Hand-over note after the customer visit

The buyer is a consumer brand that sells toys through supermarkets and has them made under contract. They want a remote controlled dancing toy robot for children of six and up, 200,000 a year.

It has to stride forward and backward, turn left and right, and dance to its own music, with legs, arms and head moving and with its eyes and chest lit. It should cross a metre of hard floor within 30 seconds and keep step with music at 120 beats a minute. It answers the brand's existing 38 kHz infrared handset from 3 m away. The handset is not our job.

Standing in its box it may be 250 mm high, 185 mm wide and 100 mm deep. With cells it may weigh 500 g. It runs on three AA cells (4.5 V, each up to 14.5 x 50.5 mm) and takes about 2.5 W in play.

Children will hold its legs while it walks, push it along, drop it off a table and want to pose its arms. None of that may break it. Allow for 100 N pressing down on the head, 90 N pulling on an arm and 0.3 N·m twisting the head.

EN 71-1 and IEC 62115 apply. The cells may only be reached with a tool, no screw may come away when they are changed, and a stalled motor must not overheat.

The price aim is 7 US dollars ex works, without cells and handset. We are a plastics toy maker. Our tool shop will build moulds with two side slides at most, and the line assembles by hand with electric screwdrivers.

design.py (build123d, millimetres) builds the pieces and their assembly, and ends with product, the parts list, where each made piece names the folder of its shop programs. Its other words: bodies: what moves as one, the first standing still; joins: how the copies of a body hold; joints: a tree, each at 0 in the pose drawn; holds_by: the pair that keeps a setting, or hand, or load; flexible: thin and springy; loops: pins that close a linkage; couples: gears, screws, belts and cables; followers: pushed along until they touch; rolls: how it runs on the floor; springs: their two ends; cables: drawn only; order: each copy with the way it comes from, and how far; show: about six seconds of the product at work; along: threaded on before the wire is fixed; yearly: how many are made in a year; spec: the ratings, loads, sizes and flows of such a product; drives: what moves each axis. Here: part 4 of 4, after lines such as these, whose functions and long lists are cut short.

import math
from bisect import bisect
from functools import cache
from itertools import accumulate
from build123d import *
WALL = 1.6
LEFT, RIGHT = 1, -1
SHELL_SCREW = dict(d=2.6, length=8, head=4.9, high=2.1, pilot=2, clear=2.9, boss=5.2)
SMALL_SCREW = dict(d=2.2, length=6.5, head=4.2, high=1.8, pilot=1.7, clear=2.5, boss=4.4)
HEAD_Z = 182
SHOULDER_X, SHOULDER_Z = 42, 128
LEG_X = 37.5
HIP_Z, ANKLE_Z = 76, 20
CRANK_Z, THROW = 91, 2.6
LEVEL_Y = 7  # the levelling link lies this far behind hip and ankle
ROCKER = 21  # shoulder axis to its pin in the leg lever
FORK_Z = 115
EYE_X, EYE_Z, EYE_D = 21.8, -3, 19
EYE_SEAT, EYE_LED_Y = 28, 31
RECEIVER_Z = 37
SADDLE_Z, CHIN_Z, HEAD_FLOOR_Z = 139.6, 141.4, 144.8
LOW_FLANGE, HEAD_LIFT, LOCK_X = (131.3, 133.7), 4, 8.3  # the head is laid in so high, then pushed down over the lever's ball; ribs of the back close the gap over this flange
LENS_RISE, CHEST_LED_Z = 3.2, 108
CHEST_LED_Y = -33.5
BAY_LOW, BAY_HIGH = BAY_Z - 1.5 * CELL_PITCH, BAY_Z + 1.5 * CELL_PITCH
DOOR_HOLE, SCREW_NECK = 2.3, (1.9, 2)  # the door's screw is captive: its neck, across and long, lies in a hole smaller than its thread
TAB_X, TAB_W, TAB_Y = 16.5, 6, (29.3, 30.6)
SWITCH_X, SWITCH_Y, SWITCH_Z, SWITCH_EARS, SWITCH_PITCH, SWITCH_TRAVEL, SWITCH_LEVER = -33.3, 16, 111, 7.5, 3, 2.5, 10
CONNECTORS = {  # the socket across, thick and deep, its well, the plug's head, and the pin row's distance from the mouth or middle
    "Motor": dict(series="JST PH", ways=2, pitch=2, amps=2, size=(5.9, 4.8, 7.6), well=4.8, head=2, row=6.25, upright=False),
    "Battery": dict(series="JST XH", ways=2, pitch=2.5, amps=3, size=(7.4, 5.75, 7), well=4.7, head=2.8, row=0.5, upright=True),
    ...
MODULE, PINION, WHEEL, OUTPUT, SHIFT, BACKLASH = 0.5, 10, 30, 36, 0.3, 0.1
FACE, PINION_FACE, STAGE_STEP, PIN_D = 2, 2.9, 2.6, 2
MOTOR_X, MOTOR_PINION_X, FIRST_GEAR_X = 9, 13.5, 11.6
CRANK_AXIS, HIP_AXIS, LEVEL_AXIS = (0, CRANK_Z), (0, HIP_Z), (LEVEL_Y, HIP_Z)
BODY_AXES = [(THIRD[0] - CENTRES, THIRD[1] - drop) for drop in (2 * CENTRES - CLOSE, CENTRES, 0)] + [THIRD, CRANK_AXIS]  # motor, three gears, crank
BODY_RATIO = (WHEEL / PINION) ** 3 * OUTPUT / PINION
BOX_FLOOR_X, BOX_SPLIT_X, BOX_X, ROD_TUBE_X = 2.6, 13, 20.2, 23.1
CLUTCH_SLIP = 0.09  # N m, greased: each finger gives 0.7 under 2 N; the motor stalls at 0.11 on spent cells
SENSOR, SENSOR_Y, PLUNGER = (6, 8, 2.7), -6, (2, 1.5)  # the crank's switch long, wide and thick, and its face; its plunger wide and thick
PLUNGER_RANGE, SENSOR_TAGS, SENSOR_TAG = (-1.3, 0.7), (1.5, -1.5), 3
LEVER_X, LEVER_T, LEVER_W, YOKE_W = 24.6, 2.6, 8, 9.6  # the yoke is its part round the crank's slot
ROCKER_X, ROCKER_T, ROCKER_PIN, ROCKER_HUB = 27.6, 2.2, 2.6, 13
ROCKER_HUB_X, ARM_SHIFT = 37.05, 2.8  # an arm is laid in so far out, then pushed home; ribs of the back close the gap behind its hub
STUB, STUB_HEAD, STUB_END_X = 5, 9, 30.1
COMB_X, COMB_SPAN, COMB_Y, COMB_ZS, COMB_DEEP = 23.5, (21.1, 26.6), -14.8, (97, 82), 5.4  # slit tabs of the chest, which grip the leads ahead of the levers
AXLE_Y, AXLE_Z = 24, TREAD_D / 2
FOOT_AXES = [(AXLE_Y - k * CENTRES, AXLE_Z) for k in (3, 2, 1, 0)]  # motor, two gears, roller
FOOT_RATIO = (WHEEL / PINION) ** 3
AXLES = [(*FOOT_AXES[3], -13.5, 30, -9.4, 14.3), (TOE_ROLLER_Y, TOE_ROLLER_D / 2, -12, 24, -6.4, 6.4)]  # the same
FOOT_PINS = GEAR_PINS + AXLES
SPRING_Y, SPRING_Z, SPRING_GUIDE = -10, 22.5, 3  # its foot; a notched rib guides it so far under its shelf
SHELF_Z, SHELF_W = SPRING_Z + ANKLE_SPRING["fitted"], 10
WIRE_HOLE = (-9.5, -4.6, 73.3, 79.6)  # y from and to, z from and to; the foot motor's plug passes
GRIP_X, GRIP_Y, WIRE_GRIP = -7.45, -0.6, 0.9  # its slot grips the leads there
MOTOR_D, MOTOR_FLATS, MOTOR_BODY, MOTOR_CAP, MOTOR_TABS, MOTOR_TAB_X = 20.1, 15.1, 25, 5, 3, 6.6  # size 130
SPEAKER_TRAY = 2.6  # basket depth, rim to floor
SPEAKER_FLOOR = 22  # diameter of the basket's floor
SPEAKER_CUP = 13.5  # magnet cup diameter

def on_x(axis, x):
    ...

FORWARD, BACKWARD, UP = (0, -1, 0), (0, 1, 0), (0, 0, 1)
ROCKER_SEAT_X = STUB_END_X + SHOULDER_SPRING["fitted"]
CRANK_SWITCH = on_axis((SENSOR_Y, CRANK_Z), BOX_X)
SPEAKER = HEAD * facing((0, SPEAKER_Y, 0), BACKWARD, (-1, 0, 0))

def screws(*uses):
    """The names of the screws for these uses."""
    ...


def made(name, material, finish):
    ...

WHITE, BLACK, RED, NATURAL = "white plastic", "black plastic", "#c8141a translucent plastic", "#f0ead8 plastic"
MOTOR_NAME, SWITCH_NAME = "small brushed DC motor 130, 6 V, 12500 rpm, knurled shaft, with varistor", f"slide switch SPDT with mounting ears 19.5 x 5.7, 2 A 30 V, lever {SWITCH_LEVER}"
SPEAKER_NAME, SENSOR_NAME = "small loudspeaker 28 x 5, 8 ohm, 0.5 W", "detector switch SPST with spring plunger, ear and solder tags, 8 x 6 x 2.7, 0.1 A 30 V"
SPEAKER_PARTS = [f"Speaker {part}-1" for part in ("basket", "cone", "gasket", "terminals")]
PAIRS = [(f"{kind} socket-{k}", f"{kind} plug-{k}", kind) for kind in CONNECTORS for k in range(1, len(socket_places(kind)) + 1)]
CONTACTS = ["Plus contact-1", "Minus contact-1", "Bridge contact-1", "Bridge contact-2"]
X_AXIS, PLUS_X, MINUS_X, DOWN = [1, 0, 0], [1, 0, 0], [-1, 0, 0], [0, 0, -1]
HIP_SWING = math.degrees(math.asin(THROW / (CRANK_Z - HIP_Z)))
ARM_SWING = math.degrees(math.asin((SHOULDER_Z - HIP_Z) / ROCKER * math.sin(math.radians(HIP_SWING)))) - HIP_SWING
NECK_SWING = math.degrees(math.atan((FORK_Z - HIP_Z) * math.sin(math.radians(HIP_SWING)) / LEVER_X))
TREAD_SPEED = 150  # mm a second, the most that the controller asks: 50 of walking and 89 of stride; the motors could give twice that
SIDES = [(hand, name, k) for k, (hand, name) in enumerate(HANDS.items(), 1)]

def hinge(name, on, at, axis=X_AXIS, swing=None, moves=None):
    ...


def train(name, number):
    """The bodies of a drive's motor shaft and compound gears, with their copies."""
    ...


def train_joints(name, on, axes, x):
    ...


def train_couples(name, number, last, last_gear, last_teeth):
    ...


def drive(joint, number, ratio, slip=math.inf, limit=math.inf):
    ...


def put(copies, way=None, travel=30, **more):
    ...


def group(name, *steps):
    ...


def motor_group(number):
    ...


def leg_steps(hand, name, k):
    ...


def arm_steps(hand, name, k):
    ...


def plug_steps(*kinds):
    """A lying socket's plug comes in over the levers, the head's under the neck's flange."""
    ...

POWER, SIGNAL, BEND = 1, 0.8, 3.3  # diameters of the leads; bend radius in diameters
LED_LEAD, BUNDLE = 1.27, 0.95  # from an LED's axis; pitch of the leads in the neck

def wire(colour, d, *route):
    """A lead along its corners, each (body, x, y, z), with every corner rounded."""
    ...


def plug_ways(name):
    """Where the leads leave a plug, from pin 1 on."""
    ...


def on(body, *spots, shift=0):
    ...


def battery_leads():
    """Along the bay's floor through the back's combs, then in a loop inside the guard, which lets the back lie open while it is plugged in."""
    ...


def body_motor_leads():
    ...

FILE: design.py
def foot_motor_leads(hand, name, socket):
    """Down through the chest's combs, in at the hip, and with a bow of slack down the leg to the shoe's grip."""
    (motor_y, motor_z), tab_x, leads = FOOT_AXES[0], MOTOR_X - MOTOR_BODY - MOTOR_TABS / 2, []
    for colour, pin, way in zip(("red", "black"), plug_ways(socket), (-hand, hand)):
        y, z = sum(WIRE_HOLE[:2]) / 2 + way * 0.6, sum(WIRE_HOLE[2:]) / 2 + way * 0.6
        comb_y, grip_y, tab_y = COMB_Y - COMB_DEEP + 1.2 + way * 0.55, GRIP_Y + way * 0.6, motor_y + way * MOTOR_TAB_X
        last = ([(GRIP_X, grip_y, 25), (-12.5, 5.3, 19.5), (tab_x, 5.3, motor_z + 3), (tab_x, tab_y + 0.2, motor_z + 0.5)] if way > 0 else
                [(GRIP_X, grip_y, 24), (-13.5, grip_y, 20.5), (tab_x + 0.8, tab_y, 19), (tab_x, tab_y, motor_z + 1)])
        leads.append(wire(colour, POWER, *on("torso", pin, (*pin[:2], 106), (hand * COMB_X, comb_y, COMB_ZS[0] + 3), (hand * COMB_X, comb_y, z), (hand * COMB_X, y, z)),
                          *on(f"{name} leg", (-hand * 3.4, y, z), (-hand * 3.4, y, 62), (GRIP_X + 2, grip_y + 2, 48), shift=hand * LEG_X),
                          *on(f"{name} foot", (GRIP_X, grip_y, 37), *last, shift=hand * LEG_X)))
    return leads


def sensor_leads():
    """Round the outside of the left foot's socket, ahead of the rocker, and through the chest's upper comb."""
    leads = []
    for k, (pin, tag) in enumerate(zip(plug_ways("J7")[::2], SENSOR_TAGS)):
        x, y, end = ROCKER_X + 2.4 - 1.2 * k, COMB_Y - 1.3 - 1.1 * k, (CRANK_SWITCH * Pos(0.6 - SENSOR[0] - SENSOR_TAG, tag, SENSOR[2] / 2 + 0.2)).position
        leads.append(wire("grey", POWER, *on("torso", pin, (pin[0], -10.2, pin[2]), (pin[0] + 1, -10.2, 124.5), (x, y, 120), (x, y, 108), (COMB_X, y, COMB_ZS[0] + 5), (COMB_X, y, end.Z + 2.6), tuple(end))))
    return leads


def chest_leads():
    return [wire(colour, SIGNAL, *on("torso", pin, (*pin[:2], CHEST_LED_Z), (way * LED_LEAD, -25, CHEST_LED_Z), (way * LED_LEAD, CHEST_LED_Y + 5, CHEST_LED_Z)))
            for colour, pin, way in zip(("yellow", "white"), plug_ways("J6"), (1, -1))]


def head_leads():
    """Nine leads, three by three, up the neck; in the head they part to the eyes, the receiver and the speaker."""
    leads = []
    for k, pin in enumerate(plug_ways("J5")):
        across, deep = k // 3 - 1, k % 3 - 1
        x, y, z = across * BUNDLE, deep * BUNDLE, LOW_FLANGE[0] - 5 - across * BUNDLE
        if not across:
            colour, last = ("green", "black", "red")[deep + 1], [(x, y, 165), (deep * 2.3, 2.8, 200), (deep * 2.3, 2.8, HEAD_Z + RECEIVER_Z - 4)]
        elif deep == 1:
            terminal = (SPEAKER * Pos(-across * SPEAKER_CUP * 0.1, -(SPEAKER_FLOOR + SPEAKER_CUP) / 4, -SPEAKER_TRAY - 1.3)).position
            colour, last = "blue", [(x, y, 156), (terminal.X, 16, terminal.Z), tuple(terminal)]
        else:
            lead = across * (EYE_X + (2 * deep + 1) * LED_LEAD)
            colour, last = ("white", "yellow")[deep + 1], [(x, y, 156 + deep), (lead, -16, HEAD_Z + EYE_Z), (lead, 5 - EYE_LED_Y, HEAD_Z + EYE_Z)]
        leads.append(wire(colour, SIGNAL, *on("torso", pin, (pin[0], -11, pin[2]), (pin[0], -6.5, z), (pin[0], y, z), (x, y, z)), *on("head", *last)))
    return leads


CABLES = [*battery_leads(), *body_motor_leads(), *foot_motor_leads(LEFT, "left", "J3"), *foot_motor_leads(RIGHT, "right", "J4"), *sensor_leads(), *chest_leads(), *head_leads()]

product = {
    "name": "Remote controlled dancing toy robot",
    "yearly": 200000,
    "pieces": {
        **dict(made(name, "ABS", WHITE) for name in ("Head front", "Head rear", "Torso front", "Torso rear", "Battery door", "Shoulder cap", "Left arm front", "Left arm rear", "Right arm front", "Right arm rear",
                                                      "Left leg outer", "Left leg inner", "Right leg outer", "Right leg inner", "Speaker clamp")),
        **dict(made(name, "ABS", BLACK) for name in ("Crown strip", "Collar", "Hand back", "Ankle disc", "Shoe", "Sole")),
        **dict(made(name, "ABS", RED) for name in ("Crown lens", "Eye lens", "Ear lens", "Chest lens")),  # a clear grade, tinted
        **dict(made(name, "ABS", "#e8b820 plastic") for name in ("Gear case", "Gear cover")),
        **dict(made(name, "acetal (POM)", NATURAL) for name in ("Motor pinion", "Compound gear", "Output gear", "Slip clutch", "Crank", "Leg lever", "Arm link", "Shoulder stub", "Levelling link", "Drive roller", "Toe roller")),
        **dict([made("Hip rod", "bolt steel 23MnB4", "nickel"), made("Crankshaft", "mild steel S235", "nickel")]),
        **dict([made("Neck post", "acetal (POM)", BLACK), made("Tread", "TPE", "dark grey rubber"), made("Main board", "FR4", "green")]),
        **dict(made(name, "spring steel", "steel") for name in ("Shoulder spring", "Ankle spring")),
        "Motor": {"bought": MOTOR_NAME, "material": "steel", "finish": "zinc steel", "grams": 16.6},
        "Motor shaft": {"bought": MOTOR_NAME, "material": "steel", "finish": "steel", "grams": 0.27},
        "Speaker basket": {"bought": SPEAKER_NAME, "material": "zinc steel", "finish": "zinc steel", "grams": 5.2},
        "Speaker cone": {"bought": SPEAKER_NAME, "material": "paper or polyester film", "finish": "black", "grams": 0.16, "flexible": True},
        "Speaker gasket": {"bought": SPEAKER_NAME, "material": "grey board", "finish": "grey", "grams": 0.08},
        "Speaker terminals": {"bought": SPEAKER_NAME, "material": "epoxy board with solder pads", "finish": "green", "grams": 0.03},
        **{f"{kind} {half}": {"bought": f"{sheet['series']} connector, {half}, {sheet['ways']} ways at {sheet['pitch']} mm, {sheet['amps']} A", "material": "tinned brass contacts in nylon", "finish": NATURAL, "grams": 0.15}
           for kind, sheet in CONNECTORS.items() for half in ("socket", "plug")},
        "Door screw": {"bought": "captive thread-forming screw 2.6 x 8, pan head, relieved shank", "material": "steel", "finish": "zinc steel", "grams": 0.45,
                       "threads": [{"male": True, "d": SHELL_SCREW["d"], "pitch": -1, "from": [0, 0, -SCREW_NECK[1]], "to": [0, 0, -SHELL_SCREW["length"]]}]},
        "Shoulder screw": {"bought": "thread-forming screw 2.6 x 8, washer head 7.5", "material": "steel", "finish": "zinc steel", "grams": 0.65,
                           "threads": [{"male": True, "d": SHELL_SCREW["d"], "pitch": -1, "from": [0, 0, 0], "to": [0, 0, -SHELL_SCREW["length"]]}]},
        "Crank switch": {"bought": SENSOR_NAME, "material": "tinned brass contacts in nylon", "finish": BLACK, "grams": 0.25},
        "Crank switch plunger": {"bought": SENSOR_NAME, "material": "pom", "finish": WHITE, "grams": 0.02},
        "Resettable fuse": {"bought": "resettable fuse (PTC), radial, 1.1 A hold, 2.2 A trip, 16 V", "material": "tinned copper legs, epoxy coat", "finish": "yellow plastic", "grams": 0.25},
        "LED": {"bought": "LED 3", "finish": "clear"},
        "Infrared receiver": {"bought": "infrared receiver module 38 kHz, three pins, 2.7 to 5.5 V", "material": "epoxy", "finish": BLACK, "grams": 0.4},
        "Slide switch": {"bought": SWITCH_NAME, "material": "zinc steel", "finish": "zinc steel", "grams": 1},
        "Slide switch lever": {"bought": SWITCH_NAME, "material": "pom", "finish": "red plastic", "grams": 0.07},
        "Cell": {"bought": "CELL AA", "grams": 23},
        **{name: {"bought": f"AA battery contact, {kind}", "material": "spring steel", "finish": "nickel", "grams": grams, "flexible": True}
           for name, kind, grams in (("Plus contact", "plate with solder tag", 0.5), ("Minus contact", "conical spring with solder tag", 0.8), ("Bridge contact", "double plate with conical spring", 1.3))},
        **{name: {"bought": f"ISO2338 {PIN_D}x{FOOT_PINS[k][3]}"} for name, k in (("Short gear pin", 0), ("Gear pin", 1), ("Drive axle", 2), ("Toe axle", 3))},
        **{name: {"bought": f"TAPPING {screw['d']}x{screw['length']}"} for name, screw in (("Shell screw", SHELL_SCREW), ("Small screw", SMALL_SCREW))},
    },
    "bodies": {
        "torso": ["Torso front-1"],
        "switch": ["Slide switch lever-1"],
        "crank": ["Crankshaft-1", "Crank-1", "Crank-2", "Output gear-1", "Slip clutch-1"],  # the output gear turns on the shaft once the clutch slips
        "plunger": ["Crank switch plunger-1"],
        **train("body", 1),
        "head": ["Head front-1", "Head rear-1", "Crown strip-1", "Crown lens-1", "Eye lens-1", "Eye lens-2", "Ear lens-1", "Ear lens-2", "LED-1", "LED-2", "Infrared receiver-1",
                 *SPEAKER_PARTS, "Speaker clamp-1", "Neck post-1", *screws("head", "speaker")],
        **{body: copies for _, name, k in SIDES for body, copies in {
            f"{name} arm": [f"{name.title()} arm front-1", f"{name.title()} arm rear-1", f"Shoulder cap-{k}", f"Shoulder stub-{k}", f"Arm link-{k}", f"Hand back-{k}",
                            f"Shoulder spring-{k}", f"Shoulder screw-{k}", *screws(f"{name} arm")],  # an arm that is forced clicks round on its link
            f"{name} leg": [f"{name.title()} leg outer-1", f"{name.title()} leg inner-1", f"Leg lever-{k}", f"Ankle disc-{2 * k - 1}", f"Ankle disc-{2 * k}", *screws(f"{name} knuckle", f"{name} shin", f"{name} lever")],
            f"{name} link": [f"Levelling link-{k}"],
            f"{name} foot": [f"Shoe-{k}", f"Sole-{k}", f"Motor-{k + 1}", f"Short gear pin-{k}", f"Gear pin-{k + 3}", f"Drive axle-{k}", f"Toe axle-{k}", f"Ankle spring-{k}", *screws(f"{name} sole")],
            **train(f"{name} foot", k + 1),
            f"{name} drive roller": [f"Drive roller-{k}", f"Tread-{k}"],
            f"{name} toe roller": [f"Toe roller-{k}"]}.items()},
    },
    "joins": [
        *([a, b, "glue"] for a, b in (("Collar-1", "Torso front-1"), ("Chest lens-1", "Torso front-1"), ("LED-3", "Chest lens-1"), ("Crown strip-1", "Head front-1"), ("Crown lens-1", "Crown strip-1"),
                                      ("Infrared receiver-1", "Crown lens-1"))),  # solvent cement between mouldings, hot melt on LEDs and receiver
        *([a, b, "glue"] for _, name, k in SIDES for a, b in ((f"Eye lens-{k}", "Head front-1"), (f"LED-{k}", f"Eye lens-{k}"), (f"Hand back-{k}", f"{name.title()} arm front-1"),
                                                              (f"Ankle disc-{2 * k - 1}", f"{name.title()} leg outer-1"), (f"Ankle disc-{2 * k}", f"{name.title()} leg inner-1"))),
        *([f"Motor pinion-{k}", f"Motor shaft-{k}", "press"] for k in (1, 2, 3)),  # on the shaft's knurl
        *([a, b, "press"] for k in (1, 2) for a, b in ((f"Crank-{k}", "Crankshaft-1"), (f"Tread-{k}", f"Drive roller-{k}"))),  # on the hexagon; stretched over an eight-sided drum
        *([name, "Gear case-1", "press"] for name in ("Hip rod-1", "Hip rod-2")),  # knurled
        *([name, "Torso rear-1", "press"] for name in CONTACTS),  # barbed
        *(["Resettable fuse-1", name, "solder"] for name in ("Plus contact-1", "Slide switch-1")),
        *(join for socket, plug, _ in PAIRS for join in ([socket, "Main board-1", "solder"], [plug, socket, "press"])),  # a plug has a friction lock and comes out by hand
    ],
    "joints": [
        hinge("crank", "torso", on_x(CRANK_AXIS, 0)),
        *train_joints("body", "torso", BODY_AXES, 0),
        hinge("neck", "torso", (0, 0, SADDLE_Z - WALL / 2), [0, 0, 1], NECK_SWING, "head"),
        *(joint for hand, name, _ in SIDES for joint in (
            hinge(f"{name} shoulder", "torso", (hand * (SHOULDER_X - WALL / 2), 0, SHOULDER_Z), swing=ARM_SWING, moves=f"{name} arm"),
            hinge(f"{name} hip", "torso", on_x(HIP_AXIS, hand * LEG_X), swing=HIP_SWING, moves=f"{name} leg"),
            hinge(f"{name} ankle", f"{name} leg", (hand * LEG_X, 0, ANKLE_Z), swing=HIP_SWING, moves=f"{name} foot"),
            hinge(f"{name} link", "torso", on_x(LEVEL_AXIS, hand * LEG_X), swing=HIP_SWING),
            hinge(f"{name} drive roller", f"{name} foot", on_x(FOOT_AXES[-1], hand * LEG_X)),
            *train_joints(f"{name} foot", f"{name} foot", FOOT_AXES, hand * LEG_X),
            hinge(f"{name} toe roller", f"{name} foot", on_x(AXLES[1][:2], hand * LEG_X)))),
        {"name": "switch", "type": "slide", "on": "torso", "moves": "switch", "at": [SWITCH_X, SWITCH_Y, SWITCH_Z], "axis": [0, 0, 1], "range": [-SWITCH_TRAVEL, 0], "holds_by": ["Slide switch lever-1", "Slide switch-1"]},
        {"name": "plunger", "type": "slide", "on": "torso", "moves": "plunger", "at": [BOX_X + SENSOR[2] / 2, SENSOR_Y, CRANK_Z], "axis": [0, 1, 0], "range": list(PLUNGER_RANGE)},
    ],
    "followers": [{"joint": "plunger", "between": ["Crank switch plunger-1", "Crank-1"], "toward": 1}],  # the switch's own spring
    "loops": [
        *(loop for hand, name, _ in SIDES for loop in (
            {"between": [f"{name} leg", "crank"], "type": "slot", "along": [0, 0, 1], "at": [hand * LEVER_X, 0, CRANK_Z + hand * THROW], "axis": X_AXIS},
            {"between": [f"{name} leg", f"{name} arm"], "type": "slot", "along": [0, 0, 1], "at": [hand * LEVER_X, 0, SHOULDER_Z - ROCKER], "axis": X_AXIS},
            {"between": [f"{name} link", f"{name} foot"], "at": [hand * LEG_X, LEVEL_Y, ANKLE_Z], "axis": X_AXIS})),
        {"between": ["head", "left leg"], "type": "slot", "along": [FORK_Z - HIP_Z, 0, -LEVER_X - 0.4], "at": [LEVER_X, 0, FORK_Z], "axis": [0, 0, 1]},
    ],
    "couples": [*train_couples("body", 1, "crank", "Output gear-1", OUTPUT), *(couple for _, name, k in SIDES for couple in train_couples(f"{name} foot", k + 1, f"{name} drive roller", f"Drive roller-{k}", WHEEL))],
    "springs": [spring for hand, name, k in SIDES for spring in (
        {"copy": f"Shoulder spring-{k}", "from": [f"{name} arm", [hand * STUB_END_X, 0, SHOULDER_Z]], "to": [f"{name} arm", [hand * ROCKER_SEAT_X, 0, SHOULDER_Z]]},
        {"copy": f"Ankle spring-{k}", "from": [f"{name} foot", [hand * LEG_X, SPRING_Y, SPRING_Z]], "to": [f"{name} leg", [hand * LEG_X, SPRING_Y, SHELF_Z]]})],
    # The clutch sets the crank's peak
    "drives": [drive("crank", 1, BODY_RATIO, CLUTCH_SLIP), *(drive(f"{name} drive roller", k + 1, FOOT_RATIO, limit=math.degrees(TREAD_SPEED / AXLE_Z)) for _, name, k in SIDES)],
    # The crank switch changes over each time the legs pass each other. From that the controller times each roller to take up its foot's stride, and parks the robot standing square.
    "rolls": {"along": [0, -1, 0], "wheels": [wheel for _, name, k in SIDES for wheel in ([f"{name} drive roller", f"Tread-{k}"], [f"{name} toe roller", f"Toe roller-{k}"])]},
    "order": [
        motor_group(1),
        group("crankshaft", put("Crankshaft-1"), put("Crank-2", MINUS_X, 15)),
        group("gearbox", put("Gear case-1"), put(["Hip rod-1", "Hip rod-2"], PLUS_X, 65), put("@motor 1", PLUS_X, 40), put(["Gear pin-1", "Gear pin-2", "Gear pin-3"], PLUS_X, 15), put("@crankshaft", MINUS_X, 45),
              put("Slip clutch-1", PLUS_X, 35), put("Output gear-1", PLUS_X, 20), *(put(f"Compound gear-{k}", PLUS_X, 20) for k in (3, 2, 1)),
              put("Gear cover-1", PLUS_X, 40), put(screws("gearbox"), PLUS_X, 15), put("Crank-1", PLUS_X, 15), put(["Crank switch-1", "Crank switch plunger-1"], PLUS_X, 10), put(screws("sensor"), PLUS_X, 15)),
        *(step for side in SIDES for step in (*leg_steps(*side), *arm_steps(*side))),
        group("crown", put("Crown lens-1"), put("Infrared receiver-1", DOWN, 10), put("Crown strip-1", UP, 15)),
        group("back of the head", put("Head rear-1"), put(SPEAKER_PARTS, FORWARD, 35), put("Speaker clamp-1", FORWARD, 35), put(screws("speaker"), FORWARD, 40)),
        group("head", put("Head front-1"), put(["Eye lens-1", "Eye lens-2"], BACKWARD, 45), put(["LED-1", "LED-2"], BACKWARD, 45), put("@crown", BACKWARD, 40), put(["Ear lens-1", "Ear lens-2"], BACKWARD, 25),
              put("Neck post-1", BACKWARD, 15), put("@back of the head", BACKWARD, 40), put(screws("head"), BACKWARD, 40)),
        group("board", put("Main board-1"), put([socket for socket, _, _ in PAIRS], BACKWARD, 10)),
        group("chest", put("Torso front-1"), put("Collar-1", [0, -1, 1], 20), put("Chest lens-1", BACKWARD, 45), put("LED-3", BACKWARD, 45), put("@board", BACKWARD), put(screws("board"), BACKWARD, 35)),
        group("back", put("Torso rear-1"), put(CONTACTS, BACKWARD, 25), put(["Slide switch-1", "Slide switch lever-1"], FORWARD), put(screws("switch"), FORWARD), put("Resettable fuse-1", FORWARD)),
        group("chassis", put("@gearbox"), *(put(f"@{name} leg", [hand, 0, 0]) for hand, name, _ in SIDES)),  # each sole is held square to its leg, which brings the link's funnel to the rod
        put("@chest"),  # it lies on its face, and takes all the rest from above
        put("@chassis", BACKWARD, 60),
        *plug_steps("Motor", "Sensor", "Chest"),
        *(put(f"@{name} arm", path=[[hand * ARM_SHIFT, 0, 0], [0, 40, 0]]) for hand, name, _ in SIDES),
        put("@head", path=[[0, 0, HEAD_LIFT], [0, 60, 0]]),
        *plug_steps("Head", "Battery"),
        put("@back", BACKWARD, 60),
        put(screws("torso"), BACKWARD, 40),
        *(put(f"Cell-{k}", BACKWARD, 25) for k in (1, 3, 2)),
        put("Battery door-1", [0, 0.4, -1], 30, turn={"at": [0, TAB_Y[1] + 0.8, BAY_HIGH], "axis": X_AXIS, "angle": 10}),
        put("Door screw-1", BACKWARD, 15),  # it is wound through the door's hole once, and stays in the door from then on
    ],
    "show": [
        {"light": True, "seconds": 0.4},
        {"move": {"crank": 720, "roll": 100}, "seconds": 2, "steady": True},
        {"move": {"crank": 1440}, "seconds": 1.7, "steady": True},
        {"move": {"crank": 720, "roll": 0}, "seconds": 2, "steady": True},
    ],
    "cables": CABLES,
    "spec": {"size": [165, 88.5, 226], "grams": 350 + 3 * 23, "volts": 4.5, "watts": 2.5},
}
